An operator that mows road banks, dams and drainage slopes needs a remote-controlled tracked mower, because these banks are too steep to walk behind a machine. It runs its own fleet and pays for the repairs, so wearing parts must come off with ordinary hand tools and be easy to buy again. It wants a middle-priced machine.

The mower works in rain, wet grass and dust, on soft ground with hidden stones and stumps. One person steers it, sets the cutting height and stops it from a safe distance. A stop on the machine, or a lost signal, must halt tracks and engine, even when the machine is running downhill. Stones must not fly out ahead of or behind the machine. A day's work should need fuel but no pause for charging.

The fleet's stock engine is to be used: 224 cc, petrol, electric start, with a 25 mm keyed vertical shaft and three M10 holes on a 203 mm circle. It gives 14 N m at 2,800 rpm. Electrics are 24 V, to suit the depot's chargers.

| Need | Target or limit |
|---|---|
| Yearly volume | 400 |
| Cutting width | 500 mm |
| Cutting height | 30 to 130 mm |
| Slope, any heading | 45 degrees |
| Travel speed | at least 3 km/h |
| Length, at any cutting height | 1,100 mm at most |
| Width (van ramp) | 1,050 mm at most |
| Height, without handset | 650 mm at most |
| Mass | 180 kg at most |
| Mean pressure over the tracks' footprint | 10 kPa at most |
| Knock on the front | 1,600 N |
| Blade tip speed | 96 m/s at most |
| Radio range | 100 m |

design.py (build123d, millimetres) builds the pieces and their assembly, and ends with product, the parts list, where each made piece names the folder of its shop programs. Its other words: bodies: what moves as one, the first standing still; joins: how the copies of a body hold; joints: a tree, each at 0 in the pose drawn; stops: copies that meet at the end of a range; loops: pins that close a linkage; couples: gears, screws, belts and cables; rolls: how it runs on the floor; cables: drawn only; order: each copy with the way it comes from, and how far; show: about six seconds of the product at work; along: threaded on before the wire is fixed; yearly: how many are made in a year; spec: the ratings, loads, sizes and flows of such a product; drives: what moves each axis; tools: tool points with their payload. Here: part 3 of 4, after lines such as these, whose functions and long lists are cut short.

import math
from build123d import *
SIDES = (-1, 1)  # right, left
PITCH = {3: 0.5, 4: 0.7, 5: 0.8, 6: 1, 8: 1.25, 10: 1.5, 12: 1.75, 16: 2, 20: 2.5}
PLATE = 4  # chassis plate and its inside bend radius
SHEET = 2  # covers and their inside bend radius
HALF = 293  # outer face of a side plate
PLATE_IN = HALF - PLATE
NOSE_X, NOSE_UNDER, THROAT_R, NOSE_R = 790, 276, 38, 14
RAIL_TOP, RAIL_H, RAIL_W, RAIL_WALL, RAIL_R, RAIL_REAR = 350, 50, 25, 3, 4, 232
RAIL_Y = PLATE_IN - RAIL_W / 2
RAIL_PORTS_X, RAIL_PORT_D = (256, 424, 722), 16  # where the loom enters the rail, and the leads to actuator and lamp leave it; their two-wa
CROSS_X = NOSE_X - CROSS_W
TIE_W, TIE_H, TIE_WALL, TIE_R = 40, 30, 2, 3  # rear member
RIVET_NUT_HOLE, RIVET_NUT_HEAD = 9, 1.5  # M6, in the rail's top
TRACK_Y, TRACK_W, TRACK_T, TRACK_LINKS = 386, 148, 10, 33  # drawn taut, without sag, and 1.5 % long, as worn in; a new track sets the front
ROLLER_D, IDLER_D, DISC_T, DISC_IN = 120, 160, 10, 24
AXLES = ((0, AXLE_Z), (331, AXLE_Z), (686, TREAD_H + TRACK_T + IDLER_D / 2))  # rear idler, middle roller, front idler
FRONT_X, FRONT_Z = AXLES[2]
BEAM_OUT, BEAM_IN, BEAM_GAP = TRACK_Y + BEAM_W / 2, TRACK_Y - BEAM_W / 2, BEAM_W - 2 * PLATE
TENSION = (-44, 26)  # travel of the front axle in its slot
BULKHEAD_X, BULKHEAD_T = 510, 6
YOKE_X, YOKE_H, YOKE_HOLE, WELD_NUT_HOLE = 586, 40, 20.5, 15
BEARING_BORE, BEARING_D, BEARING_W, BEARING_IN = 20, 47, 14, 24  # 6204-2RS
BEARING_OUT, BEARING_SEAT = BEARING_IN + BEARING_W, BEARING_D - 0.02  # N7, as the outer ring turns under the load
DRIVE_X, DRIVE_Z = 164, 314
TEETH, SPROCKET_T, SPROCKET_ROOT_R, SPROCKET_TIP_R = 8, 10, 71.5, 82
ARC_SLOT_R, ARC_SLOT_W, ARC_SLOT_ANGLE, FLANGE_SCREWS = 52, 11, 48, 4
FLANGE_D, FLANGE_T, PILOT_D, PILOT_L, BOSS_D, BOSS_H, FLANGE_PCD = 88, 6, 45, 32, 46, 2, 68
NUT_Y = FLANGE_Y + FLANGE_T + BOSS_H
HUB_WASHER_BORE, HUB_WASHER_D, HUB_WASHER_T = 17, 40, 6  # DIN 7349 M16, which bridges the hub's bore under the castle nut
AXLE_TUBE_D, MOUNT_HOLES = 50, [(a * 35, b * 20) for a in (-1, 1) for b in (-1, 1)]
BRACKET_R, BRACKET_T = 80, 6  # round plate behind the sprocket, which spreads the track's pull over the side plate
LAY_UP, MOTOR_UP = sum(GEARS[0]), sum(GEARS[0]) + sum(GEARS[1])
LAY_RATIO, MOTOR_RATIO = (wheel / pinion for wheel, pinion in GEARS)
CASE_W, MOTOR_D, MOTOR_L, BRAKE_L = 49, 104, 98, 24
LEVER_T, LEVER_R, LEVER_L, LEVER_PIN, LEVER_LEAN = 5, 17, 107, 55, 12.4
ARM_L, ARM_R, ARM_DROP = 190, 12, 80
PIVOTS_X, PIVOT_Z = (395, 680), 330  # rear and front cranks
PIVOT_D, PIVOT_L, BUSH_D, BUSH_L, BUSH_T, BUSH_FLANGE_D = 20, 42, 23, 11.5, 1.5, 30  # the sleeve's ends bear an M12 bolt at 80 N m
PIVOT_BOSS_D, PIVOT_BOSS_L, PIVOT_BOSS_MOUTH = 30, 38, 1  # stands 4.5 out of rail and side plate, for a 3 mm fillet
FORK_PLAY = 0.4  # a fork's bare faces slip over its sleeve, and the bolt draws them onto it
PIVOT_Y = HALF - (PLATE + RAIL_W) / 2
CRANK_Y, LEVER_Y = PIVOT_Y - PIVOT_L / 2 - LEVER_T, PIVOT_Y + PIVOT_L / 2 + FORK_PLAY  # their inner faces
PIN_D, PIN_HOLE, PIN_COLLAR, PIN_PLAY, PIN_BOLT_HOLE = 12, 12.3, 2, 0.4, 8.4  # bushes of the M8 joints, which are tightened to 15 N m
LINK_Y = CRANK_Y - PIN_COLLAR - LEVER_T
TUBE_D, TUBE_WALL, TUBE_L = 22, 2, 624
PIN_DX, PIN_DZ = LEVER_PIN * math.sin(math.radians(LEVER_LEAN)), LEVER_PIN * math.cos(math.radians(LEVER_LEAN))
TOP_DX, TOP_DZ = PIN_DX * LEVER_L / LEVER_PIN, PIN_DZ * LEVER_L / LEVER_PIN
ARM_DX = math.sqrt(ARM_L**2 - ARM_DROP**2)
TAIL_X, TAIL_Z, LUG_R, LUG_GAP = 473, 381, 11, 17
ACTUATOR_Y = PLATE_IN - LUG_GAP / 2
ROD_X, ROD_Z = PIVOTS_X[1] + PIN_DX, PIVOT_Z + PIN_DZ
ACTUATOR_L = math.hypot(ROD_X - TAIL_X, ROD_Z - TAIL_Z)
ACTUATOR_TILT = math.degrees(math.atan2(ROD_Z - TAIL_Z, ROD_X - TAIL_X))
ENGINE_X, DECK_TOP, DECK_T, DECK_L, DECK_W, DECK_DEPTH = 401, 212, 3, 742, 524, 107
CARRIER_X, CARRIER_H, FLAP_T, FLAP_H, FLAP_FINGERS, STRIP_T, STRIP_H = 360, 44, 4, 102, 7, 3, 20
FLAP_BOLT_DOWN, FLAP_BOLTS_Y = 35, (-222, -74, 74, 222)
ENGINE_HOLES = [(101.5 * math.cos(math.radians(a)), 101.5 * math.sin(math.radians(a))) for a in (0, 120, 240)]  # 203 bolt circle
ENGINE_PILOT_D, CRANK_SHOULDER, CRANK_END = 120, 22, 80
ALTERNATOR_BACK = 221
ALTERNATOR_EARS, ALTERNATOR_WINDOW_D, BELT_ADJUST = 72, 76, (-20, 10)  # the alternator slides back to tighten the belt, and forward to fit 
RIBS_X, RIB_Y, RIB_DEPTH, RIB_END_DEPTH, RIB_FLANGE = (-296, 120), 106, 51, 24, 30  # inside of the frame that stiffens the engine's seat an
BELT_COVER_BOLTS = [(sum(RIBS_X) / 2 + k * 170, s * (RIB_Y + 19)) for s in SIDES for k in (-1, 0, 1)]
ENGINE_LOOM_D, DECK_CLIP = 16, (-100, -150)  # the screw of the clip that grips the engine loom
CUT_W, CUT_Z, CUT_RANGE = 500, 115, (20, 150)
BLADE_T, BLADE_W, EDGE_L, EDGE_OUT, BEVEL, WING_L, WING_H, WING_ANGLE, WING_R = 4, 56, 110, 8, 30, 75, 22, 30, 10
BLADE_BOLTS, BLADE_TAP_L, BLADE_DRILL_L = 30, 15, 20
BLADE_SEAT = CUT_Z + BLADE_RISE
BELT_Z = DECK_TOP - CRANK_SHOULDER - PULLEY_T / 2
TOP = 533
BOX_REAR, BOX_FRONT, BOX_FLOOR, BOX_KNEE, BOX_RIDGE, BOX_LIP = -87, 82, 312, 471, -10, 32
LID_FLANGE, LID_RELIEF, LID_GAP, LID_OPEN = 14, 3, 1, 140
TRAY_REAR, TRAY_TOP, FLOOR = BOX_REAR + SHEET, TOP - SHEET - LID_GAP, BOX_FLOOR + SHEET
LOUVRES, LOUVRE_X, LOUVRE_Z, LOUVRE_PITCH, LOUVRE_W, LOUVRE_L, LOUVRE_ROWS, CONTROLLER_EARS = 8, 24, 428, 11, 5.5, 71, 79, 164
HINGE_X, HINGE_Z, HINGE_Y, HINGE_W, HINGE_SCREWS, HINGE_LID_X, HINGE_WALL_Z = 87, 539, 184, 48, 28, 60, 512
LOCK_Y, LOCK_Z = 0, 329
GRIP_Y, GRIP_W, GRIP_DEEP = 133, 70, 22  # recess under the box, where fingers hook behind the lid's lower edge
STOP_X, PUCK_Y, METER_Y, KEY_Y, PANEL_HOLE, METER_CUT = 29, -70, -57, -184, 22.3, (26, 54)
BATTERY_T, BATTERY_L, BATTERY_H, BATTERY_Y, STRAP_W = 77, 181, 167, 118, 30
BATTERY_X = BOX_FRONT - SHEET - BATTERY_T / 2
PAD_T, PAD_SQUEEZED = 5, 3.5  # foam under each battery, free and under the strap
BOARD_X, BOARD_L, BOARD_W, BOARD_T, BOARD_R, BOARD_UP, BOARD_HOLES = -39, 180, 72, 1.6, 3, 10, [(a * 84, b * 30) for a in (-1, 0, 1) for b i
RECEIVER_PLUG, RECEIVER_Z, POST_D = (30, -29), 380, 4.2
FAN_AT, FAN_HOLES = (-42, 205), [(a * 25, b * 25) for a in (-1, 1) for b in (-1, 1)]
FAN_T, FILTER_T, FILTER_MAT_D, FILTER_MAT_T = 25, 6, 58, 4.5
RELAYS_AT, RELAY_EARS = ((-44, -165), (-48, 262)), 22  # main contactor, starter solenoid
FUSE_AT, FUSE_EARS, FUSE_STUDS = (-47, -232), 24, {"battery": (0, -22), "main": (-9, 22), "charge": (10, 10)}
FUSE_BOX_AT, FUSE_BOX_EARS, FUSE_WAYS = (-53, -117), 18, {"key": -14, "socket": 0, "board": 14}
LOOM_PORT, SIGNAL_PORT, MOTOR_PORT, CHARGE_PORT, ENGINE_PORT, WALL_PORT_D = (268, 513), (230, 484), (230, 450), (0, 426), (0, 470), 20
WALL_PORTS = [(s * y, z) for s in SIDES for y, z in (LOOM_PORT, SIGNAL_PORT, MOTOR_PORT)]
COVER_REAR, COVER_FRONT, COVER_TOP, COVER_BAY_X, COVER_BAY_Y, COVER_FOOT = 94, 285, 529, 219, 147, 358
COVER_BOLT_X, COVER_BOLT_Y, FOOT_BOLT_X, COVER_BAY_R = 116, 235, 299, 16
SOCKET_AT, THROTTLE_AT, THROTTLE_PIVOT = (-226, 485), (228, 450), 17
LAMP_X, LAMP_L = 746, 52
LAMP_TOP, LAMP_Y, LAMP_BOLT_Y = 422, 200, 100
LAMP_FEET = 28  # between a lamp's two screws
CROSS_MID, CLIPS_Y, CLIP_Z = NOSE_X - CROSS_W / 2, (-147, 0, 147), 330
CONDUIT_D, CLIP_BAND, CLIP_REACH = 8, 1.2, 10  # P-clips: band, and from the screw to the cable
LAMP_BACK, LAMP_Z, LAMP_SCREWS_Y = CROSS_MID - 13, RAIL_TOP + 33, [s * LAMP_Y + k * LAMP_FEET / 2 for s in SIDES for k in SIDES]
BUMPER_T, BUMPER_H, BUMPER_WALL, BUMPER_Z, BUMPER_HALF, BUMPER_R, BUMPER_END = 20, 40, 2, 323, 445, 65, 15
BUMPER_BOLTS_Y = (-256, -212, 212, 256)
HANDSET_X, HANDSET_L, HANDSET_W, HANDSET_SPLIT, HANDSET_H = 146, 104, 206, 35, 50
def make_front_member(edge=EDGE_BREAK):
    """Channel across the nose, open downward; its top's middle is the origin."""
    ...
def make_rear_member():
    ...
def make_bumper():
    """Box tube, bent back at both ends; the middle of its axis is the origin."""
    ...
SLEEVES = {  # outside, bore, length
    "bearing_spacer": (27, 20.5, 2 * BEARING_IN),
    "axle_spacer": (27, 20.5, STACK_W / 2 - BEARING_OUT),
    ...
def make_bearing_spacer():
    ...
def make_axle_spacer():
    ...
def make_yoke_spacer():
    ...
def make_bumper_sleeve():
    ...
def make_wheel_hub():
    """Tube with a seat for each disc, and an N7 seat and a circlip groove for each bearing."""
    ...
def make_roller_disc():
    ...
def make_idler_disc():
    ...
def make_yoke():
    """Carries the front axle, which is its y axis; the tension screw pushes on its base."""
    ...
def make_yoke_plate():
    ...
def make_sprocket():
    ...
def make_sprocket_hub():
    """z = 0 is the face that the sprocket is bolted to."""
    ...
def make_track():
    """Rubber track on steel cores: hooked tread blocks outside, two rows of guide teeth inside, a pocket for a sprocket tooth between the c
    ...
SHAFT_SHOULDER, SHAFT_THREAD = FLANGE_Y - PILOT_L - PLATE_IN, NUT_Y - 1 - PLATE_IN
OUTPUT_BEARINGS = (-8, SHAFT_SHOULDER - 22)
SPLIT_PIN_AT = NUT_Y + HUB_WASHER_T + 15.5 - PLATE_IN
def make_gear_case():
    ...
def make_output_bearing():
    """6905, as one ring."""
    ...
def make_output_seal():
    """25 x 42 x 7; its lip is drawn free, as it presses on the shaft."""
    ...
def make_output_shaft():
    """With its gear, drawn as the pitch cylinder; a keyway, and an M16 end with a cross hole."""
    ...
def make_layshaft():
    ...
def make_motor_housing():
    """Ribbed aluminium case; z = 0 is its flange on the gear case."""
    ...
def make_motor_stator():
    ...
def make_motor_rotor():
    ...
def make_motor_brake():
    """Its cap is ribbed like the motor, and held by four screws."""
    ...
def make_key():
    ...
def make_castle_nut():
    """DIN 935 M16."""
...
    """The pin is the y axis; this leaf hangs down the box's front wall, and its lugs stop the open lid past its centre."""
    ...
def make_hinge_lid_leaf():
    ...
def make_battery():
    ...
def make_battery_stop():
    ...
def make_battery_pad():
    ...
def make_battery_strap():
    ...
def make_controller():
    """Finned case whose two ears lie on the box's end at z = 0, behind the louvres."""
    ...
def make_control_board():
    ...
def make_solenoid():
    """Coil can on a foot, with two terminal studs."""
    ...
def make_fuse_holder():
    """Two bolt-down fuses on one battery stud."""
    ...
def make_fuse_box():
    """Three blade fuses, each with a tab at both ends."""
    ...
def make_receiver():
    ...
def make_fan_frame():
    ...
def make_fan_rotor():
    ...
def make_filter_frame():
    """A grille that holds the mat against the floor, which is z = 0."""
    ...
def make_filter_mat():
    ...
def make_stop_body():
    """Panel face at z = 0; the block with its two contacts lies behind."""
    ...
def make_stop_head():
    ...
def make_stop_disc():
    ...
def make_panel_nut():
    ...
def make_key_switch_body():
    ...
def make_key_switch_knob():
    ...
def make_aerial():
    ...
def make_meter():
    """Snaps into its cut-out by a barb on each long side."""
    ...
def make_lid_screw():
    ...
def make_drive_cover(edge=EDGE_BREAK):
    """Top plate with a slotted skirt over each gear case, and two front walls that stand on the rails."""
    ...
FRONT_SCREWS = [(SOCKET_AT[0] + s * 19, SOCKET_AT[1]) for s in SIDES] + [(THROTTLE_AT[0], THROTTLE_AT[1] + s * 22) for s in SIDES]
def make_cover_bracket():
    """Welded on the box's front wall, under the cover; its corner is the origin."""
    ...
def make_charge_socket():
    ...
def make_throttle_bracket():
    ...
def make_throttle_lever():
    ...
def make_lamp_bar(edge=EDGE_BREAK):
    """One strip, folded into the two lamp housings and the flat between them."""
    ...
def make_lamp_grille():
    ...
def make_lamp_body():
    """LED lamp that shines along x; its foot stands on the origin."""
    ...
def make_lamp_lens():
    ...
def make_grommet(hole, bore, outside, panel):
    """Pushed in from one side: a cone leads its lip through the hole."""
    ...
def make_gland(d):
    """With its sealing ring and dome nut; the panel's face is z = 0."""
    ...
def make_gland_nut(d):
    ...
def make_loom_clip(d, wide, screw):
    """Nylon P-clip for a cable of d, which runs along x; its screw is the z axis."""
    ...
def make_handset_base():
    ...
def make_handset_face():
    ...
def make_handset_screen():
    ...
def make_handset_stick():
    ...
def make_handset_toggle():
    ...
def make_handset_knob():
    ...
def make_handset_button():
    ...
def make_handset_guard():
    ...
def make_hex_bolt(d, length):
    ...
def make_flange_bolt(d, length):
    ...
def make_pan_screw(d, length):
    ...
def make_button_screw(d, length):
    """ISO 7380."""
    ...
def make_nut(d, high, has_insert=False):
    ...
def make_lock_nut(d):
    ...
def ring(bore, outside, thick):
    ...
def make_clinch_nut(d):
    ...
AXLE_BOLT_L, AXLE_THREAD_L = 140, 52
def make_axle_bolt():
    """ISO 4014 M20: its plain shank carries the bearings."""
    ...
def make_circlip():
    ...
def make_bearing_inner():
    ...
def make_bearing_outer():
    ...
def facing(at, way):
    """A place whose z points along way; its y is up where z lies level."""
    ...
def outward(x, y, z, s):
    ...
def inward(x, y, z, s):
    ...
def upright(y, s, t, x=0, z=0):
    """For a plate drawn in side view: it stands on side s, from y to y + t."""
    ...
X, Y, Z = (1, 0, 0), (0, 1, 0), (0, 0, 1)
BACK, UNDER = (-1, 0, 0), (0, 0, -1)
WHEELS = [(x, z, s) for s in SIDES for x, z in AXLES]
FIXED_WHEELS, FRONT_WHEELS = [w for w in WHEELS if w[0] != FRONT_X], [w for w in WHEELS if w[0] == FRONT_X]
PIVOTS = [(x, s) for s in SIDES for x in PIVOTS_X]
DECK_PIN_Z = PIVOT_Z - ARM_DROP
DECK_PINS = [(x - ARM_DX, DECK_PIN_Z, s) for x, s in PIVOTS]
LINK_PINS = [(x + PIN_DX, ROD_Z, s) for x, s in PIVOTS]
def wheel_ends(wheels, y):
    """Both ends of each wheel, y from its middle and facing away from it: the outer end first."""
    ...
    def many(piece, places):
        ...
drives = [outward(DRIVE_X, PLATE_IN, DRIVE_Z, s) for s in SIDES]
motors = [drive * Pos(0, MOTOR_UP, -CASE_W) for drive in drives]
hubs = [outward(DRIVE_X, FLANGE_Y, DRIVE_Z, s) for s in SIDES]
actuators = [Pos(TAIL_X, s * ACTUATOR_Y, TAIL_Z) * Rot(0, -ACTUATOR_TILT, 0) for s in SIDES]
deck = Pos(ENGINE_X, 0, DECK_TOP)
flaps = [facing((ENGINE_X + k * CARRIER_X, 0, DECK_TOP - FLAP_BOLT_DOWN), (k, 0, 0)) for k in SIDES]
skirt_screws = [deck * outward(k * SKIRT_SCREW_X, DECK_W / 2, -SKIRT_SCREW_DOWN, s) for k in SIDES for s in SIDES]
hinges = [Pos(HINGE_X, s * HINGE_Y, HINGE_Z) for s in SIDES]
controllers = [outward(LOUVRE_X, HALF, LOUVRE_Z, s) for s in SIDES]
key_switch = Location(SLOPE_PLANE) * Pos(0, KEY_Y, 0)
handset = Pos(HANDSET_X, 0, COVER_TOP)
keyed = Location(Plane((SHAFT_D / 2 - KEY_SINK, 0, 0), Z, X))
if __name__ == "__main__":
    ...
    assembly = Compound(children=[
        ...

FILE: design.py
        *many(make_pivot_boss(), [outward(x, PIVOT_Y - PIVOT_BOSS_L / 2, PIVOT_Z, s) for x, s in PIVOTS]),  # Pivot boss
        Pos(CROSS_MID, 0, RAIL_TOP) * make_front_member(),  # Front member-1
        Pos(BOX_FRONT - TIE_W / 2, 0, BOX_FLOOR - TIE_H / 2) * make_rear_member(),  # Rear member-1
        Pos() * make_box_tray(),  # Box tray-1
        Pos(TRAY_REAR + GRIP_DEEP, GRIP_Y, FLOOR) * make_grip_pocket(),  # Grip pocket-1
        *many(make_box_end(), [upright(HALF, s, SHEET) for s in SIDES]),  # Box end
        *many(make_battery_stop(), [upright(BATTERY_Y + k * (BATTERY_L + SHEET + 1) / 2 - SHEET / 2, s, SHEET, BATTERY_X, FLOOR) for s in SIDES for k in SIDES]),  # Battery stop
        *many(make_cover_bracket(), [Pos(BOX_FRONT, s * COVER_BOLT_Y, COVER_TOP - SHEET) for s in SIDES]),  # Cover bracket
        *many(make_wheel_hub(), [outward(x, TRACK_Y, z, s) for x, z, s in WHEELS]),  # Wheel hub
        *many(make_roller_disc(), wheel_ends(FIXED_WHEELS, DISC_IN)),  # Roller disc
        *many(make_idler_disc(), wheel_ends(FRONT_WHEELS, DISC_IN)),  # Idler disc
        *many(make_bearing_outer(), wheel_ends(WHEELS, BEARING_IN)),  # Bearing outer ring
        *many(make_bearing_inner(), wheel_ends(WHEELS, BEARING_IN)),  # Bearing inner ring
        *many(make_circlip(), wheel_ends(WHEELS, BEARING_OUT + 0.05)),  # Circlip
        *many(make_bearing_spacer(), [outward(x, TRACK_Y - BEARING_IN, z, s) for x, z, s in WHEELS]),  # Bearing spacer
        *many(make_axle_spacer(), wheel_ends(FIXED_WHEELS, BEARING_OUT)),  # Axle spacer
        *many(make_yoke_spacer(), wheel_ends(FRONT_WHEELS, BEARING_OUT)),  # Yoke spacer
        *many(make_axle_bolt(), [outward(x, BEAM_OUT, z, s) for x, z, s in WHEELS]),  # Axle bolt
        *many(make_lock_nut(20), [inward(x, BEAM_IN, z, s) for x, z, s in WHEELS]),  # Axle nut
        *many(make_yoke(), [Pos(FRONT_X, s * TRACK_Y, FRONT_Z) for s in SIDES]),  # Tension yoke
        *many(make_yoke_plate(), [facing((YOKE_X + PLATE, s * TRACK_Y, FRONT_Z), X) for s in SIDES]),  # Yoke plate
        *many(make_weld_nut(), [facing((YOKE_X, s * TRACK_Y, FRONT_Z), BACK) for s in SIDES]),  # Weld nut
        *many(make_hex_bolt(12, 100), [facing((BULKHEAD_X - 0.2, s * TRACK_Y, FRONT_Z), BACK) for s in SIDES]),  # Tension screw
        *many(make_nut(12, 6), [facing((BULKHEAD_X + BULKHEAD_T + 6 * k, s * TRACK_Y, FRONT_Z), X) for s in SIDES for k in (0, 1)]),  # Thrust nut
        *many(make_track(), [upright(TRACK_Y, s, 0) for s in SIDES]),  # Track
        *many(make_gear_case(), drives),  # Gear case
        *many(make_output_shaft(), drives),  # Output shaft
        *many(make_output_bearing(), [drive * Pos(0, 0, z) for drive in drives for z in OUTPUT_BEARINGS]),  # Output bearing
        *many(make_output_seal(), [drive * Pos(0, 0, OUTPUT_BEARINGS[1] + 9.5) for drive in drives]),  # Output seal
        *many(make_layshaft(), [drive * Pos(0, LAY_UP, 0) for drive in drives]),  # Layshaft
        *many(make_motor_housing(), motors),  # Motor housing
        *many(make_motor_stator(), motors),  # Motor stator
        *many(make_motor_rotor(), motors),  # Motor rotor
        *many(make_motor_brake(), [motor * Pos(0, 0, -MOTOR_L) for motor in motors]),  # Motor brake
        *many(make_flange_bolt(8, 20), [drive * Pos(x, y, PLATE + BRACKET_T) for drive in drives for x, y in MOUNT_HOLES]),  # Flange bolt M8x20
        *many(make_key(), [drive * Pos(0, 0, (SHAFT_SHOULDER + SHAFT_THREAD) / 2) * keyed for drive in drives] + [deck * Pos(0, 0, -(CRANK_END + CRANK_SHOULDER) / 2) * keyed]),  # Key
        *many(make_sprocket_hub(), hubs),  # Sprocket hub
        *many(make_sprocket(), [hub * Pos(0, 0, -SPROCKET_T) for hub in hubs]),  # Sprocket
        *many(make_hex_bolt(8, 16), [hub * place * Pos(0, 0, FLANGE_T) for hub in hubs for place in PolarLocations(FLANGE_PCD / 2, FLANGE_SCREWS, start_angle=45)] + [facing((ENGINE_X, s * BLADE_BOLTS, BLADE_SEAT), UNDER) for s in SIDES]),  # Hex bolt M8x16
        *many(ring(HUB_WASHER_BORE, HUB_WASHER_D, HUB_WASHER_T), [outward(DRIVE_X, NUT_Y, DRIVE_Z, s) for s in SIDES]),  # Hub washer
        *many(make_castle_nut(), [outward(DRIVE_X, NUT_Y + HUB_WASHER_T, DRIVE_Z, s) for s in SIDES]),  # Castle nut
        *many(make_split_pin(), [Pos(DRIVE_X, s * (PLATE_IN + SPLIT_PIN_AT), DRIVE_Z) for s in SIDES]),  # Split pin
        *many(make_pivot_bush(), [facing((x, s * (PIVOT_Y + k * PIVOT_BOSS_L / 2), PIVOT_Z), (0, s * k, 0)) for x, s in PIVOTS for k in (1, -1)]),  # Pivot bush
        *many(make_pivot_sleeve(), [outward(x, PIVOT_Y - PIVOT_L / 2, PIVOT_Z, s) for x, s in PIVOTS]),  # Pivot sleeve
        *many(make_hex_bolt(12, 70), [outward(x, LEVER_Y + (LEVER_T if x == PIVOTS_X[1] else 2.5 - FORK_PLAY), PIVOT_Z, s) for x, s in PIVOTS]),  # Pivot bolt
        *many(ring(13, 24, 2.5), [outward(PIVOTS_X[0], LEVER_Y - FORK_PLAY, PIVOT_Z, s) for s in SIDES]),  # Pivot washer
        *many(make_lock_nut(12), [inward(x, CRANK_Y, PIVOT_Z, s) for x, s in PIVOTS]),  # Pivot nut
        *many(make_outer_lever(), [upright(LEVER_Y, s, LEVER_T, PIVOTS_X[1], PIVOT_Z) for s in SIDES]),  # Outer lever
        *many(make_front_crank(), [upright(CRANK_Y, s, LEVER_T, PIVOTS_X[1], PIVOT_Z) for s in SIDES]),  # Front crank
        *many(make_rear_crank(), [upright(CRANK_Y, s, LEVER_T, PIVOTS_X[0], PIVOT_Z) for s in SIDES]),  # Rear crank
        facing((PIVOTS_X[1] + TOP_DX, 0, PIVOT_Z + TOP_DZ), Y) * make_cross_tube(),  # Cross tube-1
        *many(make_tube_plug(), [outward(PIVOTS_X[1] + TOP_DX, TUBE_L / 2, PIVOT_Z + TOP_DZ, s) for s in SIDES]),  # Tube plug
        *many(make_lift_link(), [upright(LINK_Y, s, LEVER_T, sum(PIVOTS_X) / 2 + PIN_DX, ROD_Z) for s in SIDES]),  # Lift link
        *many(make_link_bush(), [inward(x, CRANK_Y, z, s) for x, z, s in LINK_PINS + DECK_PINS]),  # Link bush
        *many(ring(8.4, 16, 1.6), [inward(x, LINK_Y - PIN_PLAY, z, s) for x, z, s in LINK_PINS + DECK_PINS]),  # Washer M8
        *many(make_lock_nut(8), [inward(x, LINK_Y - PIN_PLAY - 1.6, z, s) for x, z, s in LINK_PINS] + [outward(x, CRANK_Y + LEVER_T, z, s) for x, z, s in DECK_PINS] + [outward(TAIL_X, HALF, TAIL_Z, s) for s in SIDES]),  # Lock nut M8
        *many(make_flange_bolt(8, 25), [outward(x, CRANK_Y + LEVER_T, z, s) for x, z, s in LINK_PINS[::2]] + [inward(x, LINK_Y - PIN_PLAY - 1.6, z, s) for x, z, s in DECK_PINS]),  # Flange bolt M8x25
        *many(make_flange_bolt(8, 80), [outward(ROD_X, LEVER_Y + LEVER_T, ROD_Z, s) for s in SIDES]),  # Rod bolt
        *many(make_rod_sleeve(), [outward(ROD_X, CRANK_Y + LEVER_T, ROD_Z, s) for s in SIDES]),  # Rod sleeve
        *many(make_flange_bolt(8, 40), [inward(TAIL_X, PLATE_IN - LUG_GAP - PLATE, TAIL_Z, s) for s in SIDES]),  # Tail bolt
        *many(make_tail_sleeve(), [inward(TAIL_X, PLATE_IN, TAIL_Z, s) for s in SIDES]),  # Tail sleeve
        *many(make_actuator_body(), actuators),  # Actuator body
        *many(make_actuator_tube(), actuators),  # Actuator tube
        *many(make_actuator_rod(), [place * Pos(ACTUATOR_L, 0, 0) for place in actuators]),  # Actuator rod
        deck * make_deck(),  # Deck-1
        *many(make_deck_lug(), [upright(LINK_Y, s, LEVER_T, x, z) for x, z, s in DECK_PINS]),  # Deck lug
        *many(make_cross_rib(), [deck * facing((x, 0, 0), (k, 0, 0)) for x, k in zip(RIBS_X, SIDES)]),  # Cross rib
        *many(make_side_rib(), [deck * Pos(sum(RIBS_X) / 2, 0, 0) * Rot(0, 0, 90 - 90 * s) for s in SIDES]),  # Side rib
        deck * Pos(0, 0, -RIB_DEPTH - SHEET) * make_belt_cover(),  # Belt cover-1
        *many(make_flap_carrier(), flaps),  # Flap carrier
        *many(make_button_screw(6, 16), skirt_screws),  # Skirt screw
        *many(make_flap(), [place * Pos(0, 0, PLATE) for place in flaps]),  # Flap
        *many(make_flap_strip(), [place * Pos(0, 0, PLATE + FLAP_T) for place in flaps]),  # Flap strip
        *many(make_flange_bolt(6, 20), [place * Pos(y, 0, PLATE + FLAP_T + STRIP_T) for place in flaps for y in FLAP_BOLTS_Y]),  # Flange bolt M6x20
        *many(make_lock_nut(6), [place * facing((y, 0, 0), UNDER) for place in flaps for y in FLAP_BOLTS_Y] + [place * facing((0, 0, -DECK_T - FORK_PLAY / 2 - PLATE), UNDER) for place in skirt_screws]),  # Lock nut M6
        deck * make_engine_block(),  # Engine block-1
        deck * make_crankshaft(),  # Crankshaft-1
        deck * make_engine_shroud(),  # Engine shroud-1
        *many(make_flange_bolt(6, 8), [deck * Pos(0, 0, RECOIL_Z) * place for place in PolarLocations(RECOIL_LUGS_R, 3)]),  # Recoil screw
        deck * make_governor(),  # Governor-1
        deck * make_fuel_tank(),  # Fuel tank-1
        deck * make_air_cleaner(),  # Air cleaner-1
        deck * make_silencer(),  # Silencer-1
        deck * make_starter(),  # Starter-1
        deck * Pos(-38, -122, 74) * make_dipstick(),  # Dipstick-1
        *many(make_flange_bolt(10, 20), [deck * facing((x, y, -DECK_T), UNDER) for x, y in ENGINE_HOLES] + [Pos(CROSS_MID, s * LAMP_BOLT_Y, RAIL_TOP + SHEET) for s in SIDES]),  # Flange bolt M10x20
        deck * Pos(-ALTERNATOR_BACK, 0, 0) * make_alternator(),  # Alternator-1
        deck * Pos(-ALTERNATOR_BACK, 0, 0) * make_alternator_rotor(),  # Alternator rotor-1

        *many(make_flange_bolt(8, 16), [deck * facing((-ALTERNATOR_BACK, s * ALTERNATOR_EARS, -DECK_T), UNDER) for s in SIDES]),  # Flange bolt M8x16
        Pos(ENGINE_X, 0, BELT_Z) * make_belt(),  # V-belt-1
        Pos(ENGINE_X, 0, BLADE_SEAT + BLADE_T) * make_blade_adapter(),  # Blade adapter-1
        Pos(ENGINE_X, 0, CUT_Z) * Rot(0, 0, 90) * make_blade(),  # Blade-1
        facing((ENGINE_X, 0, BLADE_SEAT), UNDER) * make_blade_washer(),  # Blade washer-1
        facing((ENGINE_X, 0, BLADE_SEAT - SLEEVES["blade_washer"][2]), UNDER) * make_hex_bolt(10, 35),  # Blade bolt-1
        Pos() * make_lid(),  # Lid-1
        *many(make_hinge_fixed_leaf(), hinges),  # Hinge fixed leaf
        *many(make_hinge_lid_leaf(), hinges),  # Hinge lid leaf
        *many(make_pan_screw(5, 8), [facing((HINGE_LID_X, y, TOP - SHEET), UNDER) for y in HINGE_SCREWS_Y] + [Pos(x, y, FLOOR + SHEET) for x, y in FLOOR_SCREWS] + [facing((BOX_FRONT - 2 * SHEET, y, z), BACK) for y, z in WALL_SCREWS]
              + [deck * Pos(*DECK_CLIP, 2 * CLIP_BAND)]),  # Screw M5x8
        *many(make_pan_screw(5, 10), [facing((BOX_FRONT + 4, y, HINGE_WALL_Z), X) for y in HINGE_SCREWS_Y]),  # Screw M5x10
        *many(make_clinch_nut(5), [facing((x, y, BOX_FLOOR), UNDER) for x, y in FLOOR_SCREWS] + [facing((BOX_FRONT, y, z), X) for y, z in WALL_SCREWS] + [facing((BOX_FRONT - SHEET, y, HINGE_WALL_Z), BACK) for y in HINGE_SCREWS_Y]
              + [deck * facing((*DECK_CLIP, -DECK_T), UNDER)]),  # Clinch nut M5
        *many(make_clinch_nut(6), [facing((TRAY_REAR + SHEET, LOCK_Y, LOCK_Z), X)] + [facing((COVER_BOLT_X, s * COVER_BOLT_Y, COVER_TOP - SHEET - PLATE), UNDER) for s in SIDES]
              + [deck * Pos(x, y, DECK_T - RIB_DEPTH) for x, y in BELT_COVER_BOLTS]),  # Clinch nut M6
        facing((BOX_REAR, LOCK_Y, LOCK_Z), BACK) * make_lid_screw(),  # Lid screw-1
        Pos(STOP_X, 0, TOP) * make_stop_disc(),  # Stop disc-1
        Pos(STOP_X, 0, TOP + 1) * make_stop_body(),  # Stop body-1
        Pos(STOP_X, 0, TOP + 1) * make_stop_head(),  # Stop head-1
        *many(make_panel_nut(), [Pos(STOP_X, 0, TOP - SHEET - 6), key_switch * Pos(0, 0, -SHEET - 6)]),  # Panel nut
        key_switch * make_key_switch_body(),  # Key switch body-1
        key_switch * make_key_switch_knob(),  # Key switch knob-1
        Location(SLOPE_PLANE) * Pos(0, METER_Y, 0) * make_meter(),  # Meter-1
        Pos(STOP_X, PUCK_Y, TOP) * make_aerial(),  # Aerial-1
        facing((STOP_X, PUCK_Y, TOP - SHEET), UNDER) * make_nut(12, 6),  # Aerial nut-1
        *many(make_battery_pad(), [Pos(BATTERY_X, s * BATTERY_Y, FLOOR) for s in SIDES]),  # Battery pad
        *many(make_battery(), [Pos(BATTERY_X, s * BATTERY_Y, FLOOR + PAD_SQUEEZED) for s in SIDES]),  # Battery
        *many(make_battery_strap(), [Pos(0, s * BATTERY_Y, 0) for s in SIDES]),  # Battery strap
        *many(make_controller(), controllers),  # Motor controller
        *many(make_flange_bolt(5, 10), [place * Pos(0, k * CONTROLLER_EARS / 2, SHEET) for place in controllers for k in SIDES]),  # Flange bolt M5x10
        *many(ring(3, POST_D, BOARD_UP), [Pos(x, y, BOX_FLOOR) for x, y in BOARD_POSTS]),  # Standoff
        Pos(BOARD_X, 0, BOX_FLOOR + BOARD_UP) * Rot(0, 0, 90) * make_control_board(),  # Control board-1
        *many(make_pan_screw(3, 6), [Pos(x, y, BOX_FLOOR + BOARD_UP + BOARD_T) for x, y in BOARD_POSTS]),  # Screw M3x6
        Pos(*RELAYS_AT[0], FLOOR) * make_solenoid(),  # Main contactor-1
        Pos(*RELAYS_AT[1], FLOOR) * make_solenoid(),  # Starter solenoid-1
        Pos(*FUSE_AT, FLOOR) * make_fuse_holder(),  # Main fuse-1
        Pos(*FUSE_BOX_AT, FLOOR) * make_fuse_box(),  # Fuse box-1
        facing((BOX_FRONT - SHEET, 0, RECEIVER_Z), BACK) * make_receiver(),  # Receiver-1
        Pos(*FAN_AT, FLOOR) * make_fan_frame(),  # Fan frame-1
        Pos(*FAN_AT, FLOOR) * make_fan_rotor(),  # Fan rotor-1
        facing((*FAN_AT, BOX_FLOOR), UNDER) * make_filter_frame(),  # Filter frame-1
        facing((*FAN_AT, BOX_FLOOR), UNDER) * make_filter_mat(),  # Filter mat-1
        *many(make_pan_screw(4, 40), [facing((x, y, BOX_FLOOR - FILTER_T), UNDER) for x, y in FAN_SCREWS]),  # Screw M4x40
        *many(make_lock_nut(4), [Pos(x, y, FLOOR + FAN_T) for x, y in FAN_SCREWS]),  # Lock nut M4
        *many(make_grommet(WALL_PORT_D, 15, 25, SHEET), [facing((BOX_FRONT, y, z), X) for y, z in WALL_PORTS]),  # Wall grommet
        facing((BOX_FRONT, *CHARGE_PORT), X) * make_gland(20),  # Gland M20-1
        facing((BOX_FRONT - SHEET, *CHARGE_PORT), BACK) * make_gland_nut(20),  # Gland nut M20-1
        facing((BOX_FRONT, *ENGINE_PORT), X) * make_gland(25),  # Gland M25-1
        facing((BOX_FRONT - SHEET, *ENGINE_PORT), BACK) * make_gland_nut(25),  # Gland nut M25-1
        *many(make_grommet(RAIL_PORT_D, 10, 20, RAIL_WALL), [Pos(x, s * RAIL_Y, RAIL_TOP) for s in SIDES for x in RAIL_PORTS_X[: 3 if s > 0 else 2]]),  # Rail grommet
        Pos() * make_drive_cover(),  # Drive cover-1
        *many(make_flange_bolt(6, 12), [Pos(COVER_BOLT_X, s * COVER_BOLT_Y, COVER_TOP) for s in SIDES] + [facing((CROSS_MID, y, RAIL_TOP - PLATE), UNDER) for y in LAMP_SCREWS_Y]
              + [deck * facing((x, y, -RIB_DEPTH - SHEET), UNDER) for x, y in BELT_COVER_BOLTS]),  # Flange bolt M6x12
        *many(make_flange_bolt(6, 16), [Pos(FOOT_BOLT_X, s * RAIL_Y, RAIL_TOP + RIVET_NUT_HEAD + SHEET) for s in SIDES]),  # Flange bolt M6x16
        facing((COVER_FRONT, *SOCKET_AT), X) * make_charge_socket(),  # Charge socket-1
        facing((COVER_FRONT, *THROTTLE_AT), X) * make_throttle_bracket(),  # Throttle bracket-1
        facing((COVER_FRONT, *THROTTLE_AT), X) * make_throttle_lever(),  # Throttle lever-1
        *many(make_pan_screw(4, 8), [facing((COVER_FRONT - SHEET, y, z), BACK) for y, z in FRONT_SCREWS]),  # Screw M4x8
        Pos(LAMP_X, 0, 0) * make_lamp_bar(),  # Lamp bar-1
        *many(make_lamp_grille(), [facing((LAMP_X + LAMP_L + SHEET * (s < 0), 0, 0), (s, 0, 0)) for s in SIDES]),  # Lamp grille
        *many(make_lamp_body(), [Pos(CROSS_MID, s * LAMP_Y, RAIL_TOP) for s in SIDES]),  # Lamp body
        *many(make_lamp_lens(), [facing((CROSS_MID + 26, s * LAMP_Y, LAMP_Z), X) for s in SIDES]),  # Lamp lens
        *many(make_loom_clip(CONDUIT_D, 10, 4), [facing((CROSS_X, y, CLIP_Z), BACK) for y in CLIPS_Y]),  # Loom clip
        deck * Pos(*DECK_CLIP, 0) * make_loom_clip(ENGINE_LOOM_D, 12, 5),  # Engine loom clip-1
        *many(make_pan_screw(4, 8), [facing((CROSS_X - 2 * CLIP_BAND, y, CLIP_Z), BACK) for y in CLIPS_Y]),  # Screw M4x8
        Pos(NOSE_X + BUMPER_T / 2, 0, BUMPER_Z) * make_bumper(),  # Bumper-1
        *many(make_bumper_sleeve(), [facing((NOSE_X, y, BUMPER_Z), X) for y in BUMPER_BOLTS_Y]),  # Bumper sleeve
        *many(make_flange_bolt(10, 40), [facing((NOSE_X + BUMPER_T, y, BUMPER_Z), X) for y in BUMPER_BOLTS_Y]),  # Bumper bolt
        *many(make_lock_nut(10), [facing((NOSE_X - PLATE, y, BUMPER_Z), BACK) for y in BUMPER_BOLTS_Y] + [facing((CROSS_MID, s * LAMP_BOLT_Y, RAIL_TOP - PLATE), UNDER) for s in SIDES]),  # Lock nut M10
        handset * make_handset_base(),  # Handset base-1
        handset * make_handset_face(),  # Handset face-1
        handset * Pos(0, 0, HANDSET_H - 5) * make_handset_screen(),  # Handset screen-1
        *many(make_handset_stick(), [handset * Pos(-4, s * 70, HANDSET_H - 5) for s in SIDES]),  # Handset stick
        *many(make_handset_toggle(), [handset * Pos(37, s * y, HANDSET_H) for s in SIDES for y in (36, 51, 66)]),  # Handset toggle
        handset * Pos(35, 0, HANDSET_H) * make_handset_knob(),  # Handset knob-1
        *many(make_handset_button(), [handset * Pos(-32, 12 * k - 30, HANDSET_H) for k in range(6)]),  # Handset button
        *many(make_handset_guard(), [handset * Rot(0, 0, 90 - 90 * s) * Pos(0, 88, HANDSET_H) for s in SIDES]),  # Handset guard
    ])


# ---------------------------------------------------------------- the product
BLUE, BLACK, ZINC, GOLD = "#0b4fd0 paint", "black paint", "zinc steel", "#c9a25a zinc steel"
S235, DC01, FREE_CUTTING, C45 = "mild steel S235", "steel DC01", "free-cutting steel 11SMnPb30", "steel C45"
NAMES = ("right", "left")


def copies(name, first, last=None):
    return [f"{name}-{n}" for n in range(first, (last or first) + 1)]


def each(number, *names):
    return [f"{name}-{number}" for name in names]


def made(material, finish, *names):
    return {name: {"folder": name.lower().replace(" ", "_"), "material": material, "finish": finish} for name in names}


def thread(d, start, end, male=False, pitch=None):
    return {"male": male, "d": d, "pitch": pitch or PITCH[d], "from": list(start), "to": list(end)}


def unit(bought, **pieces):
    """The pieces of one bought unit, each as (material, finish, grams) and its threads."""
    return {name.replace("_", " "): {"bought": bought, "material": v[0], "finish": v[1], "grams": v[2], **({"threads": list(v[3:])} if v[3:] else {})} for name, v in pieces.items()}


def flange_bolt(d, length):
    return {"bought": f"serrated hex flange bolt M{d} x {length}, class 8.8, zinc plated, DIN 6921", "material": "steel, class 8.8", "finish": GOLD, "threads": [thread(d, (0, 0, -0.3 * d), (0, 0, -length), True)]}


PIECES = {
    **made(S235, BLUE, "Side plate", "Rail", "Right track beam", "Left track beam", "Beam inner leg", "Bulkhead", "Gusset", "Motor bracket", "Post", "Front post", "Actuator lug", "Pivot boss", "Front member", "Rear member", "Cover bracket"),
    **made(DC01, BLUE, "Box tray", "Box end", "Grip pocket", "Battery stop", "Lid", "Drive cover", "Lamp bar", "Lamp grille"),
    **made(S235, BLACK, "Bumper", "Outer lever", "Front crank", "Rear crank", "Cross tube", "Lift link", "Deck", "Deck lug", "Cross rib", "Side rib", "Flap carrier", "Flap strip"),
    **made(DC01, BLACK, "Belt cover"),
    **made(S235, ZINC, "Wheel hub", "Roller disc", "Idler disc", "Tension yoke", "Yoke plate"),
    **made(DC01, ZINC, "Battery strap"),
    **made(FREE_CUTTING, ZINC, "Bearing spacer", "Axle spacer", "Yoke spacer", "Pivot sleeve", "Rod sleeve", "Tail sleeve", "Link bush", "Bumper sleeve"),
    **made(C45, ZINC, "Sprocket hub", "Blade adapter", "Blade washer"),
    **made(C45, BLACK, "Sprocket"),
    **made("alloy steel 42CrMo4", BLACK, "Blade"),
    **made("rubber EPDM", "black rubber", "Flap"),
    **made("foam", "black foam", "Battery pad"),
    **unit("rubber track 148 x 60 x 33 on steel cores", Track=("rubber", "dark grey rubber", 7500)),
    **unit("brushless gear motor 24 V 800 W, 3000 rpm, Hall sensors, two-stage spur gearbox 23:1, spring brake 24 V 0.6 A",
           Gear_case=("aluminium", BLACK, 1300, *[thread(8, (x, y, 0), (x, y, -13)) for x, y in MOUNT_HOLES]),
           Output_shaft=("steel", "bright steel", 1000, thread(16, (0, 0, SHAFT_THREAD), (0, 0, SPLIT_PIN_AT + 6), True)),
           Output_bearing=("steel", "bright steel", 42), Output_seal=("rubber NBR", "black rubber", 8), Layshaft=("steel", "bright steel", 800),
           Motor_housing=("aluminium", "aluminium", 700), Motor_stator=("steel and copper", "copper", 1700), Motor_rotor=("steel", "bright steel", 1000), Motor_brake=("steel", "aluminium", 550)),
    **unit("electric linear actuator 24 V, 1500 N, 6 mm/s, stroke 50, 1.5 A, with end switches; holds 3000 N at rest",  # a 1600 N knock on the deck at the lowest cut asks 2600 N of each
           Actuator_body=("aluminium and steel", "#b9b4a4 paint", 850), Actuator_tube=("aluminium", "aluminium", 130), Actuator_rod=("stainless steel", "chrome", 220)),
    **unit("vertical-shaft petrol engine: four-stroke motor of 224 cc, 5.5 kW, shaft 25 mm, recoil and 24 V electric start",
           Engine_block=("aluminium", "aluminium", 8200, *[thread(10, (x, y, 0), (x, y, 22)) for x, y in ENGINE_HOLES]),
           Crankshaft=("steel", "bright steel", 3900, thread(10, (0, 0, -CRANK_END), (0, 0, 36 - CRANK_END))),
           Engine_shroud=("PA6-GF30", "#34383c plastic", 1100), Fuel_tank=("HDPE", "black plastic", 400), Air_cleaner=("PP", "#2a2d30 plastic", 450),
           Silencer=("steel", BLACK, 900), Starter=("steel", BLACK, 1100), Dipstick=("PA6", "grey plastic", 40), Recoil_screw=("steel", ZINC, 5), Governor=("steel", ZINC, 65)),
    **unit("alternator 28 V 50 A with regulator and pulley", Alternator=("aluminium and copper", "aluminium", 2400, *[thread(8, (0, s * ALTERNATOR_EARS, 0), (0, s * ALTERNATOR_EARS, 14)) for s in SIDES]),
           Alternator_rotor=("steel", ZINC, 1600)),
    "V-belt": {"bought": "cogged narrow V-belt XPZ 670, 9.7 x 8", "material": "rubber", "finish": "black rubber", "grams": 45, "flexible": True},
    **unit("sealed lead battery 12 V 20 Ah, 181 x 77 x 167", Battery=("lead in ABS", "black plastic", 5900)),
    **unit("brushless motor controller 24 V 40 A, 80 A peak, servo pulse input, start ramp 2 s",  # the ramp keeps the nose down on a 45 degree start
           Motor_controller=("aluminium", "black anodised aluminium", 600, *[thread(5, (0, s * CONTROLLER_EARS / 2, 0), (0, s * CONTROLLER_EARS / 2, -8)) for s in SIDES])),
    **unit("contactor 24 V coil, 200 A", Main_contactor=("steel", GOLD, 260)),
    **unit("starter solenoid 24 V coil, 100 A", Starter_solenoid=("steel", GOLD, 260)),
    **unit("two-way holder with bolt-down fuses of 175 A and 60 A", Main_fuse=("PA6", "black plastic", 110)),
    **unit("fuse box with three blade fuses: 5 A, 7.5 A and 10 A", Fuse_box=("PA6", "black plastic", 35)),
    **unit("radio receiver 2.4 GHz, 8 channels, 5 V, with fail-safe", Receiver=("ABS", "black plastic", 16)),
    **unit("puck aerial 2.4 GHz with M12 stud", Aerial=("ABS", "#2a2d30 plastic", 45, thread(12, (0, 0, 0), (0, 0, -12), True))),
    **unit("battery meter 24 V, snap-in", Meter=("ABS", "#7d8388 plastic", 25)),
    **unit("axial fan with brushless motor, 60 x 60 x 25, 24 V 2 W", Fan_frame=("PBT", "black plastic", 38), Fan_rotor=("PBT", "dark grey plastic", 26)),
    **unit("fan filter 60 x 60, with a washable mat", Filter_frame=("PA6", "black plastic", 10), Filter_mat=("foam", "black foam", 0.5)),
    **unit("low emergency stop button, 22 mm hole, flat 39 mm head, 2 NC 10 A", Stop_body=("PA6", "yellow plastic", 42, thread(22, (0, 0, -1), (0, 0, -16), True, 1.5)), Stop_head=("PA6", "red plastic", 14)),
    **unit("legend disc 60 mm for a 22 mm stop button", Stop_disc=("ABS", "yellow plastic", 3)),
    **unit("fixing ring M22 x 1.5", Panel_nut=("PA6", "grey plastic", 3, thread(22, (0, 0, 0), (0, 0, 6), False, 1.5))),
    **unit("key switch with grip key, 22 mm hole, off and on, 2 poles 10 A", Key_switch_body=("zinc and PA6", "chrome", 40, thread(22, (0, 0, -1), (0, 0, -16), True, 1.5)), Key_switch_knob=("PA6", "black plastic", 10)),
    **unit("charging socket 24 V 5 A with cap, tapped in brass inserts", Charge_socket=("PA6", "black plastic", 15, *[thread(4, (s * 19, 0, 0), (s * 19, 0, 6)) for s in SIDES])),
    **unit("throttle control with friction lever", Throttle_bracket=("steel", ZINC, 60, *[thread(4, (0, s * 22, 0), (0, s * 22, 6)) for s in SIDES]), Throttle_lever=("steel and PP", "black plastic", 30)),
    **unit("LED work lamp 24 V 12 W, with a sealed two-way socket", Lamp_body=("aluminium", BLACK, 170, *[thread(6, (0, s * LAMP_FEET / 2, 0), (0, s * LAMP_FEET / 2, 12)) for s in SIDES]), Lamp_lens=("PC", "clear", 10)),
    **unit("torque hinge 48 mm, die-cast, 3.5 N m, with a stop at 140 degrees", Hinge_fixed_leaf=("zinc", BLACK, 45),
           Hinge_lid_leaf=("zinc", BLACK, 80, *[thread(5, (HINGE_LID_X - HINGE_X, s * HINGE_SCREWS / 2, TOP - HINGE_Z), (HINGE_LID_X - HINGE_X, s * HINGE_SCREWS / 2, TOP - HINGE_Z + 6.5)) for s in SIDES])),
    **unit("knurled thumb screw M6 x 10 with locking patch", Lid_screw=("steel", "black plastic", 6, thread(6, (0, 0, -1), (0, 0, -10), True))),
    **unit("radio handset 2.4 GHz, 8 channels", Handset_base=("ABS", "#2f3540 plastic", 420), Handset_face=("ABS", "#12c9a5 plastic", 130), Handset_screen=("glass", "#b8c8cc plastic", 20),
           Handset_stick=("ABS", "dark grey plastic", 20), Handset_toggle=("steel", "chrome", 1.5), Handset_knob=("aluminium", "aluminium", 4), Handset_button=("ABS", "dark grey plastic", 0.1), Handset_guard=("aluminium", "dark grey paint", 25)),
    **unit("parallel key DIN6885 A 8 x 7 x 32, steel C45", Key=(C45, "bright steel", 13)),
    **unit("heavy washer M16, DIN 7349, 17 x 40 x 6, 200 HV, zinc plated", Hub_washer=("steel", ZINC, 48)),
    **unit("castle nut M16, DIN 935", Castle_nut=("steel", GOLD, 36, thread(16, (0, 0, 0), (0, 0, 13)))),
    "Split pin": {"bought": "split pin ISO1234 4 x 32", "material": "mild steel", "finish": ZINC, "grams": 3, "set": True},
    "Circlip": {"bought": "bore circlip DIN 472 47 x 1.75, groove 49.5 x 1.85", "material": "spring steel", "finish": "blackened spring steel", "grams": 6.5, "flexible": True},
    **unit("hexagon weld nut M12, DIN 929", Weld_nut=(S235, ZINC, 16, thread(12, (0, 0, -1.4), (0, 0, 10)))),
    **unit("solid flanged plastic plain bearing 20 x 23 x 11.5, flange 30", Pivot_bush=("POM with solid lubricant", "dark grey plastic", 2.3)),
    "Tube plug": {"bought": "ribbed tube plug 22 mm", "material": "LDPE", "finish": "black plastic", "grams": 2, "flexible": True},
    **unit("sealed deep-groove ball bearing 6204-2RS, 20 x 47 x 14", Bearing_outer_ring=("bearing steel", "bright steel", 75), Bearing_inner_ring=("bearing steel", "bright steel", 35)),
    **unit("hexagon bolt M20 x 140 with plain shank, class 8.8, zinc plated, ISO 4014", Axle_bolt=("steel, class 8.8", ZINC, 400, thread(20, (0, 0, AXLE_THREAD_L - AXLE_BOLT_L), (0, 0, -AXLE_BOLT_L), True))),
    "Rivet nut": {"bought": "blind rivet nut M6, flat head, sheet 0.5-3, steel", "material": "mild steel", "finish": ZINC, "grams": 4.3, "set": True, "threads": [thread(6, (0, 0, -4.7), (0, 0, -11.2))]},
    **unit("cable gland M20 x 1.5, cable 7 to 13 mm, nylon, IP68", Gland_M20=("PA6", "black plastic", 13, thread(20, (0, 0, 0), (0, 0, -9), True, 1.5))),
    **unit("cable gland M25 x 1.5, cable 9 to 17 mm, nylon, IP68", Gland_M25=("PA6", "black plastic", 19, thread(25, (0, 0, 0), (0, 0, -9), True, 1.5))),
    **unit("lock ring M20 x 1.5, nylon", Gland_nut_M20=("PA6", "black plastic", 2, thread(20, (0, 0, 0), (0, 0, 6), False, 1.5))),
    **unit("lock ring M25 x 1.5, nylon", Gland_nut_M25=("PA6", "black plastic", 2.8, thread(25, (0, 0, 0), (0, 0, 6), False, 1.5))),
    **unit("nylon P-clip 8 mm, 10 wide, M4", Loom_clip=("PA6", "black plastic", 1)),
    **unit("nylon P-clip 16 mm, 12 wide, M5", Engine_loom_clip=("PA6", "black plastic", 1.6)),
    **{name: {"bought": f"slit push-in cable sleeve with lead-in cone, {size}", "material": "rubber", "finish": "black rubber"} for name, size in (("Wall grommet", "20 mm hole, 2 mm wall"), ("Rail grommet", "16 mm hole, 3 mm wall"))},
    "Control board": {"folder": "control_board", "material": "FR4", "finish": "green"},
    **{name: flange_bolt(*size) for name, size in {"Flange bolt M5x10": (5, 10), "Flange bolt M6x12": (6, 12), "Flange bolt M6x16": (6, 16), "Flange bolt M6x20": (6, 20), "Flange bolt M8x16": (8, 16),
                                                   "Flange bolt M8x20": (8, 20), "Flange bolt M8x25": (8, 25), "Tail bolt": (8, 40), "Rod bolt": (8, 80), "Flange bolt M10x20": (10, 20), "Bumper bolt": (10, 40)}.items()},
    # Fixing screws and bolts that have neither a serrated flange nor a lock nut are set with thread-locking compound.
    **{name: {"bought": size, "finish": ZINC} for name, size in {
        "Lock nut M4": "ISO10511 M4", "Lock nut M6": "ISO7040 M6", "Axle nut": "ISO7040 M20", "Tension screw": "ISO4017 M12x100", "Thrust nut": "ISO4035 M12", "Aerial nut": "ISO4035 M12", "Pivot bolt": "ISO4017 M12x70",
        "Pivot nut": "ISO7040 M12", "Pivot washer": "ISO7089 M12", "Washer M8": "ISO7089 M8", "Lock nut M8": "ISO7040 M8", "Lock nut M10": "ISO7040 M10",
        "Blade bolt": "ISO4017 M10x35", "Screw M3x6": "ISO7045 M3x6", "Screw M4x8": "ISO7045 M4x8", "Screw M4x40": "ISO7045 M4x40", "Screw M5x8": "ISO7045 M5x8", "Screw M5x10": "ISO7045 M5x10",
        "Clinch nut M5": "CLINCH M5", "Clinch nut M6": "CLINCH M6", "Standoff": "STANDOFF M3x10"}.items()},
    "Hex bolt M8x16": {"bought": "ISO4017 M8x16", "finish": "blackened steel"},
    "Skirt screw": {"bought": "ISO7380 M6x16", "finish": "blackened steel"},
}

GEARMOTORS = [each(k, "Gear case", "Output shaft", "Output seal", "Layshaft", "Motor housing", "Motor stator", "Motor rotor", "Motor brake") + copies("Output bearing", 2 * k - 1, 2 * k) for k in (1, 2)]
ENGINE = each(1, "Engine block", "Engine shroud", "Fuel tank", "Air cleaner", "Silencer", "Starter", "Dipstick", "Governor") + copies("Recoil screw", 1, 3)
HANDSET = each(1, "Handset base", "Handset face", "Handset screen", "Handset knob") + copies("Handset stick", 1, 2) + copies("Handset toggle", 1, 6) + copies("Handset button", 1, 6) + copies("Handset guard", 1, 2)
WHEEL_NAMES = [f"{side} {name}" for side in NAMES for name in ("rear idler", "roller", "front idler")]
DISCS = [copies("Idler disc", 2 * k + 1, 2 * k + 2) if n == 2 else copies("Roller disc", 4 * k + 2 * n + 1, 4 * k + 2 * n + 2) for k in (0, 1) for n in range(3)]
SPACERS = [copies("Yoke spacer", 2 * k + 1, 2 * k + 2) if n == 2 else copies("Axle spacer", 4 * k + 2 * n + 1, 4 * k + 2 * n + 2) for k in (0, 1) for n in range(3)]


def pin(n):
    return each(n, "Link bush", "Washer M8", "Lock nut M8")


BODIES = {
    "frame": ["Side plate-1"],
    **{name: [f"Wheel hub-{w}", *DISCS[w - 1], *copies("Bearing outer ring", 2 * w - 1, 2 * w), *copies("Circlip", 2 * w - 1, 2 * w)] for w, name in enumerate(WHEEL_NAMES, 1)},
    "lever frame": ["Cross tube-1"] + [c for k in (1, 2) for c in each(k, "Outer lever", "Front crank", "Tube plug", "Rod bolt", "Rod sleeve") + each(2 * k, "Pivot sleeve", "Pivot bolt", "Pivot nut")
                                       + pin(2 * k) + pin(2 * k + 4) + [f"Flange bolt M8x25-{2 * k + 2}"]],
    "deck": [*each(1, "Deck", "Belt cover", "Alternator", "V-belt", "Engine loom clip"), "Clinch nut M5-17", "Screw M5x8-17", *ENGINE, *copies("Deck lug", 1, 4),
             *[c for k in (1, 2) for c in each(k, "Cross rib", "Side rib", "Flap carrier", "Flap", "Flap strip")], *copies("Clinch nut M6", 4, 9), *copies("Flange bolt M6x12", 7, 12), *copies("Skirt screw", 1, 4),
             *copies("Flange bolt M6x20", 1, 8), *copies("Lock nut M6", 1, 12), *copies("Flange bolt M10x20", 1, 3), *copies("Flange bolt M8x16", 1, 2)],
    "cutter": [*each(1, "Crankshaft", "Blade adapter", "Blade", "Blade washer", "Blade bolt"), "Key-3", *copies("Hex bolt M8x16", 9, 10)],
    "alternator": ["Alternator rotor-1"],
    "lid": [*each(1, "Lid", "Stop disc", "Stop body", "Key switch body", "Meter", "Aerial", "Aerial nut"), *copies("Panel nut", 1, 2), *copies("Hinge lid leaf", 1, 2), *copies("Screw M5x8", 1, 4)],
    "lid screw": ["Lid screw-1"], "stop head": ["Stop head-1"], "key": ["Key switch knob-1"], "throttle": ["Throttle lever-1"], "fan": ["Fan rotor-1"], "handset": HANDSET,
}
for k, side in enumerate(NAMES, 1):
    BODIES |= {
        f"{side} sprocket": [*each(k, "Output shaft", "Key", "Sprocket hub", "Sprocket", "Hub washer", "Castle nut", "Split pin"), *copies("Hex bolt M8x16", 4 * k - 3, 4 * k)],
        f"{side} layshaft": [f"Layshaft-{k}"], f"{side} rotor": [f"Motor rotor-{k}"],
        f"{side} yoke": [*each(k, "Tension yoke", "Yoke plate", "Weld nut"), *each(3 * k, "Axle bolt", "Axle nut", "Bearing spacer"), *SPACERS[3 * k - 1], *copies("Bearing inner ring", 6 * k - 1, 6 * k)],
        f"{side} tension screw": [f"Tension screw-{k}", *copies("Thrust nut", 2 * k - 1, 2 * k)],
        f"{side} rear crank": [*each(k, "Rear crank", "Pivot washer", "Flange bolt M8x25"), *each(2 * k - 1, "Pivot sleeve", "Pivot bolt", "Pivot nut"), *pin(2 * k - 1), *pin(2 * k + 3), f"Flange bolt M8x25-{2 * k + 1}"],
        f"{side} link": [f"Lift link-{k}"], f"{side} actuator": each(k, "Actuator body", "Actuator tube"), f"{side} rod": [f"Actuator rod-{k}"],
    }

# The lever frame's turn at the lowest and the highest cut, and the actuators' stroke for it.
LIFT = [math.degrees(math.asin(ARM_DROP / ARM_L) - math.asin((ARM_DROP + CUT_Z - z) / ARM_L)) for z in CUT_RANGE]
STROKE = [round(math.hypot(PIVOTS_X[1] + LEVER_PIN * math.sin(a) - TAIL_X, PIVOT_Z + LEVER_PIN * math.cos(a) - TAIL_Z) - ACTUATOR_L, 1) for a in (math.radians(LEVER_LEAN + turn) for turn in LIFT)]
ROD_WAY = (math.cos(math.radians(ACTUATOR_TILT)), 0, math.sin(math.radians(ACTUATOR_TILT)))


def joint(name, on, moves, at, axis=Y, kind="hinge", **more):
    return {"name": name, "type": kind, "on": on, "moves": moves, "at": list(at), "axis": list(axis), **more}


JOINTS = [
    joint("lever frame", "frame", "lever frame", (PIVOTS_X[1], 0, PIVOT_Z)),
    joint("deck", "lever frame", "deck", (PIVOTS_X[1] - ARM_DX, 0, DECK_PIN_Z)),
    joint("blade", "deck", "cutter", (ENGINE_X, 0, DECK_TOP), UNDER),
    joint("alternator", "deck", "alternator", (ENGINE_X - ALTERNATOR_BACK, 0, DECK_TOP), UNDER),
    joint("lid", "frame", "lid", (HINGE_X, 0, HINGE_Z), range=[0, LID_OPEN], after={"lid screw": 3600}, holds_by=["Hinge lid leaf-1", "Hinge fixed leaf-1"]),
    joint("lid screw", "frame", "lid screw", (BOX_REAR, LOCK_Y, LOCK_Z), BACK, "screw", pitch=1, range=[0, 3600], comes_out=True),
    joint("stop", "lid", "stop head", (STOP_X, 0, TOP), UNDER, "slide", range=[0, 4], holds_by=["Stop head-1", "Stop body-1"]),
    joint("key", "lid", "key", (SLOPE_PLANE.origin.X, KEY_Y, SLOPE_PLANE.origin.Z), tuple(SLOPE_PLANE.z_dir), range=[-90, 0], holds_by=["Key switch knob-1", "Key switch body-1"]),
    joint("throttle", "frame", "throttle", (COVER_FRONT + THROTTLE_PIVOT, *THROTTLE_AT), range=[-60, 0], holds_by=["Throttle lever-1", "Throttle bracket-1"]),
    joint("fan", "frame", "fan", (*FAN_AT, FLOOR), Z),
    joint("handset", "frame", "handset", (HANDSET_X, 0, COVER_TOP), Z, "slide", range=[0, 400], loose=True),
]
LOOPS, STOPS = [], [{"joint": "lid", "at": LID_OPEN, "between": ["Hinge lid leaf-1", "Hinge fixed leaf-1"]}]
DRIVES = [{"joint": "blade", "by": ["Engine block-1", "Crankshaft-1"], "rated": 14, "peak": 15, "speed": 16800}, {"joint": "fan", "by": ["Fan frame-1", "Fan rotor-1"], "rated": 0.002, "peak": 0.004, "speed": 27000}]
COUPLES = [{"follows": "alternator", "drive": "blade", "between": ["Alternator rotor-1", "Blade adapter-1"], "belt": "V-belt-1"}]
for k, (s, side) in enumerate(zip(SIDES, NAMES), 1):
    JOINTS += [
        joint(f"{side} track", "frame", f"{side} sprocket", (DRIVE_X, s * TRACK_Y, DRIVE_Z)),
        joint(f"{side} layshaft", "frame", f"{side} layshaft", (DRIVE_X, s * (PLATE_IN - 25), DRIVE_Z + LAY_UP)),
        joint(f"{side} rotor", "frame", f"{side} rotor", (DRIVE_X, s * (PLATE_IN - CASE_W), DRIVE_Z + MOTOR_UP)),
        joint(f"{side} tension screw", "frame", f"{side} tension screw", (BULKHEAD_X, s * TRACK_Y, FRONT_Z), BACK, range=[round(TENSION[0] * 360 / PITCH[12]), 0]),
        joint(f"{side} tension", "frame", f"{side} yoke", (FRONT_X, s * TRACK_Y, FRONT_Z), X, "slide", range=[TENSION[0], 0]),  # the axle nut is loosened first, and the slot runs on for the track's stretch
        *[joint(WHEEL_NAMES[3 * k - 3 + n], f"{side} yoke" if x == FRONT_X else "frame", WHEEL_NAMES[3 * k - 3 + n], (x, s * TRACK_Y, z)) for n, (x, z) in enumerate(AXLES)],
        joint(f"{side} rear crank", "frame", f"{side} rear crank", (PIVOTS_X[0], s * PIVOT_Y, PIVOT_Z)),
        joint(f"{side} link", "lever frame", f"{side} link", (ROD_X, s * (LINK_Y + LEVER_T / 2), ROD_Z)),
        joint(f"{side} actuator", "frame", f"{side} actuator", (TAIL_X, s * ACTUATOR_Y, TAIL_Z)),
        joint(f"{side} lift", f"{side} actuator", f"{side} rod", (TAIL_X, s * ACTUATOR_Y, TAIL_Z), ROD_WAY, "slide", range=STROKE),
    ]
    LOOPS += [{"between": [f"{side} rod", "lever frame"], "at": [ROD_X, s * ACTUATOR_Y, ROD_Z], "axis": list(Y)},
              {"between": [f"{side} link", f"{side} rear crank"], "at": [PIVOTS_X[0] + PIN_DX, s * (LINK_Y + LEVER_T / 2), ROD_Z], "axis": list(Y)},
              {"between": ["deck", f"{side} rear crank"], "at": [PIVOTS_X[0] - ARM_DX, s * (LINK_Y + LEVER_T / 2), DECK_PIN_Z], "axis": list(Y)}]
    COUPLES += [{"follows": f"{side} layshaft", "drive": f"{side} track", "ratio": -LAY_RATIO, "between": [f"Layshaft-{k}", f"Output shaft-{k}"], "unit": True},
                {"follows": f"{side} rotor", "drive": f"{side} layshaft", "ratio": -MOTOR_RATIO, "between": [f"Motor rotor-{k}", f"Layshaft-{k}"], "unit": True},
                {"follows": f"{side} tension", "drive": f"{side} tension screw", "ratio": PITCH[12] / 360, "between": [f"Weld nut-{k}", f"Tension screw-{k}"]},
                *[{"follows": WHEEL_NAMES[w], "drive": f"{side} track", "between": [DISCS[w][0], f"Sprocket-{k}"], "belt": f"Track-{k}"} for w in range(3 * k - 3, 3 * k)]]
    STOPS += [{"joint": f"{side} tension", "at": TENSION[0], "between": [f"Axle bolt-{3 * k}", f"Beam inner leg-{k}"]},
              {"joint": f"{side} tension", "at": 0, "between": [f"Idler disc-{2 * k}", f"Track-{k}"]}]  # the track is taut
    DRIVES += [{"joint": f"{side} track", "by": [f"Gear case-{k}", f"Output shaft-{k}"], "rated": 55, "peak": 110, "speed": 780, "brake": True},
               {"joint": f"{side} lift", "by": [f"Actuator tube-{k}", f"Actuator rod-{k}"], "rated": 1500, "peak": 1500, "speed": 6, "brake": True}]

BEAMS = ("Right track beam-1", "Left track beam-1")
WELDS = [  # MIG fillets, tacked in a jig
    *[(f"Side plate-{k}", other) for k in (1, 2) for other in (f"Rail-{k}", BEAMS[k - 1], "Front member-1", "Rear member-1", f"Box end-{k}", f"Motor bracket-{k}", f"Front post-{k}",
                                                              *copies("Post", 2 * k - 1, 2 * k), *copies("Gusset", 3 * k - 2, 3 * k), *copies("Pivot boss", 2 * k - 1, 2 * k))],
    *[(BEAMS[k - 1], other) for k in (1, 2) for other in (f"Beam inner leg-{k}", f"Bulkhead-{k}", *copies("Gusset", 3 * k - 2, 3 * k))],
    *[(f"Rail-{k}", other) for k in (1, 2) for other in (f"Actuator lug-{k}", f"Front post-{k}", "Front member-1", *copies("Pivot boss", 2 * k - 1, 2 * k))],
    *[pair for k in (1, 2) for pair in (each(k, "Bulkhead", "Beam inner leg"), each(k, "Tension yoke", "Weld nut"), each(k, "Tension yoke", "Yoke plate"), ("Box tray-1", f"Box end-{k}"), ("Box tray-1", f"Cover bracket-{k}"), ("Lamp bar-1", f"Lamp grille-{k}"),
                                        ("Cross tube-1", f"Outer lever-{k}"), ("Cross tube-1", f"Front crank-{k}"), ("Rear member-1", f"Post-{2 * k - 1}"), ("Box tray-1", f"Side plate-{k}"))],
    *[("Box tray-1", other) for other in ("Rear member-1", "Grip pocket-1", *copies("Battery stop", 1, 4))],
    *[("Deck-1", other) for other in copies("Deck lug", 1, 4) + copies("Cross rib", 1, 2) + copies("Side rib", 1, 2)], *[(cross, side) for cross in copies("Cross rib", 1, 2) for side in copies("Side rib", 1, 2)],
    *[(f"Wheel hub-{w}", one) for w in range(1, 7) for one in DISCS[w - 1]],
]

PRESSED = [
    *[(f"Wheel hub-{(n + 1) // 2}", f"Bearing outer ring-{n}") for n in range(1, 13)],
    *[("Box tray-1", nut) for nut in copies("Clinch nut M5", 1, 16) + copies("Clinch nut M6", 1) + copies("Standoff", 1, 6)],
    *[("Cross tube-1", f"Tube plug-{k}") for k in (1, 2)], *[(f"Cover bracket-{k}", f"Clinch nut M6-{k + 1}") for k in (1, 2)], ("Deck-1", "Clinch nut M5-17"),
    *[(f"Side rib-{k}", nut) for k in (1, 2) for nut in copies("Clinch nut M6", 3 * k + 1, 3 * k + 3)],
]
JOINS = [*[[*pair, "weld"] for pair in WELDS], *[[*pair, "press"] for pair in PRESSED], ["Meter-1", "Lid-1", "snap"], *[[*each(k, "Rivet nut", "Rail"), "stake"] for k in (1, 2)],
         *[[f"Pivot bush-{n}", f"Pivot boss-{(n + 1) // 2}", "glue"] for n in range(1, 9)],  # by sealant under the flange
         *[[stuck, "Box tray-1", "glue"] for stuck in ("Receiver-1", *copies("Battery pad", 1, 2))]]  # by double-sided tape
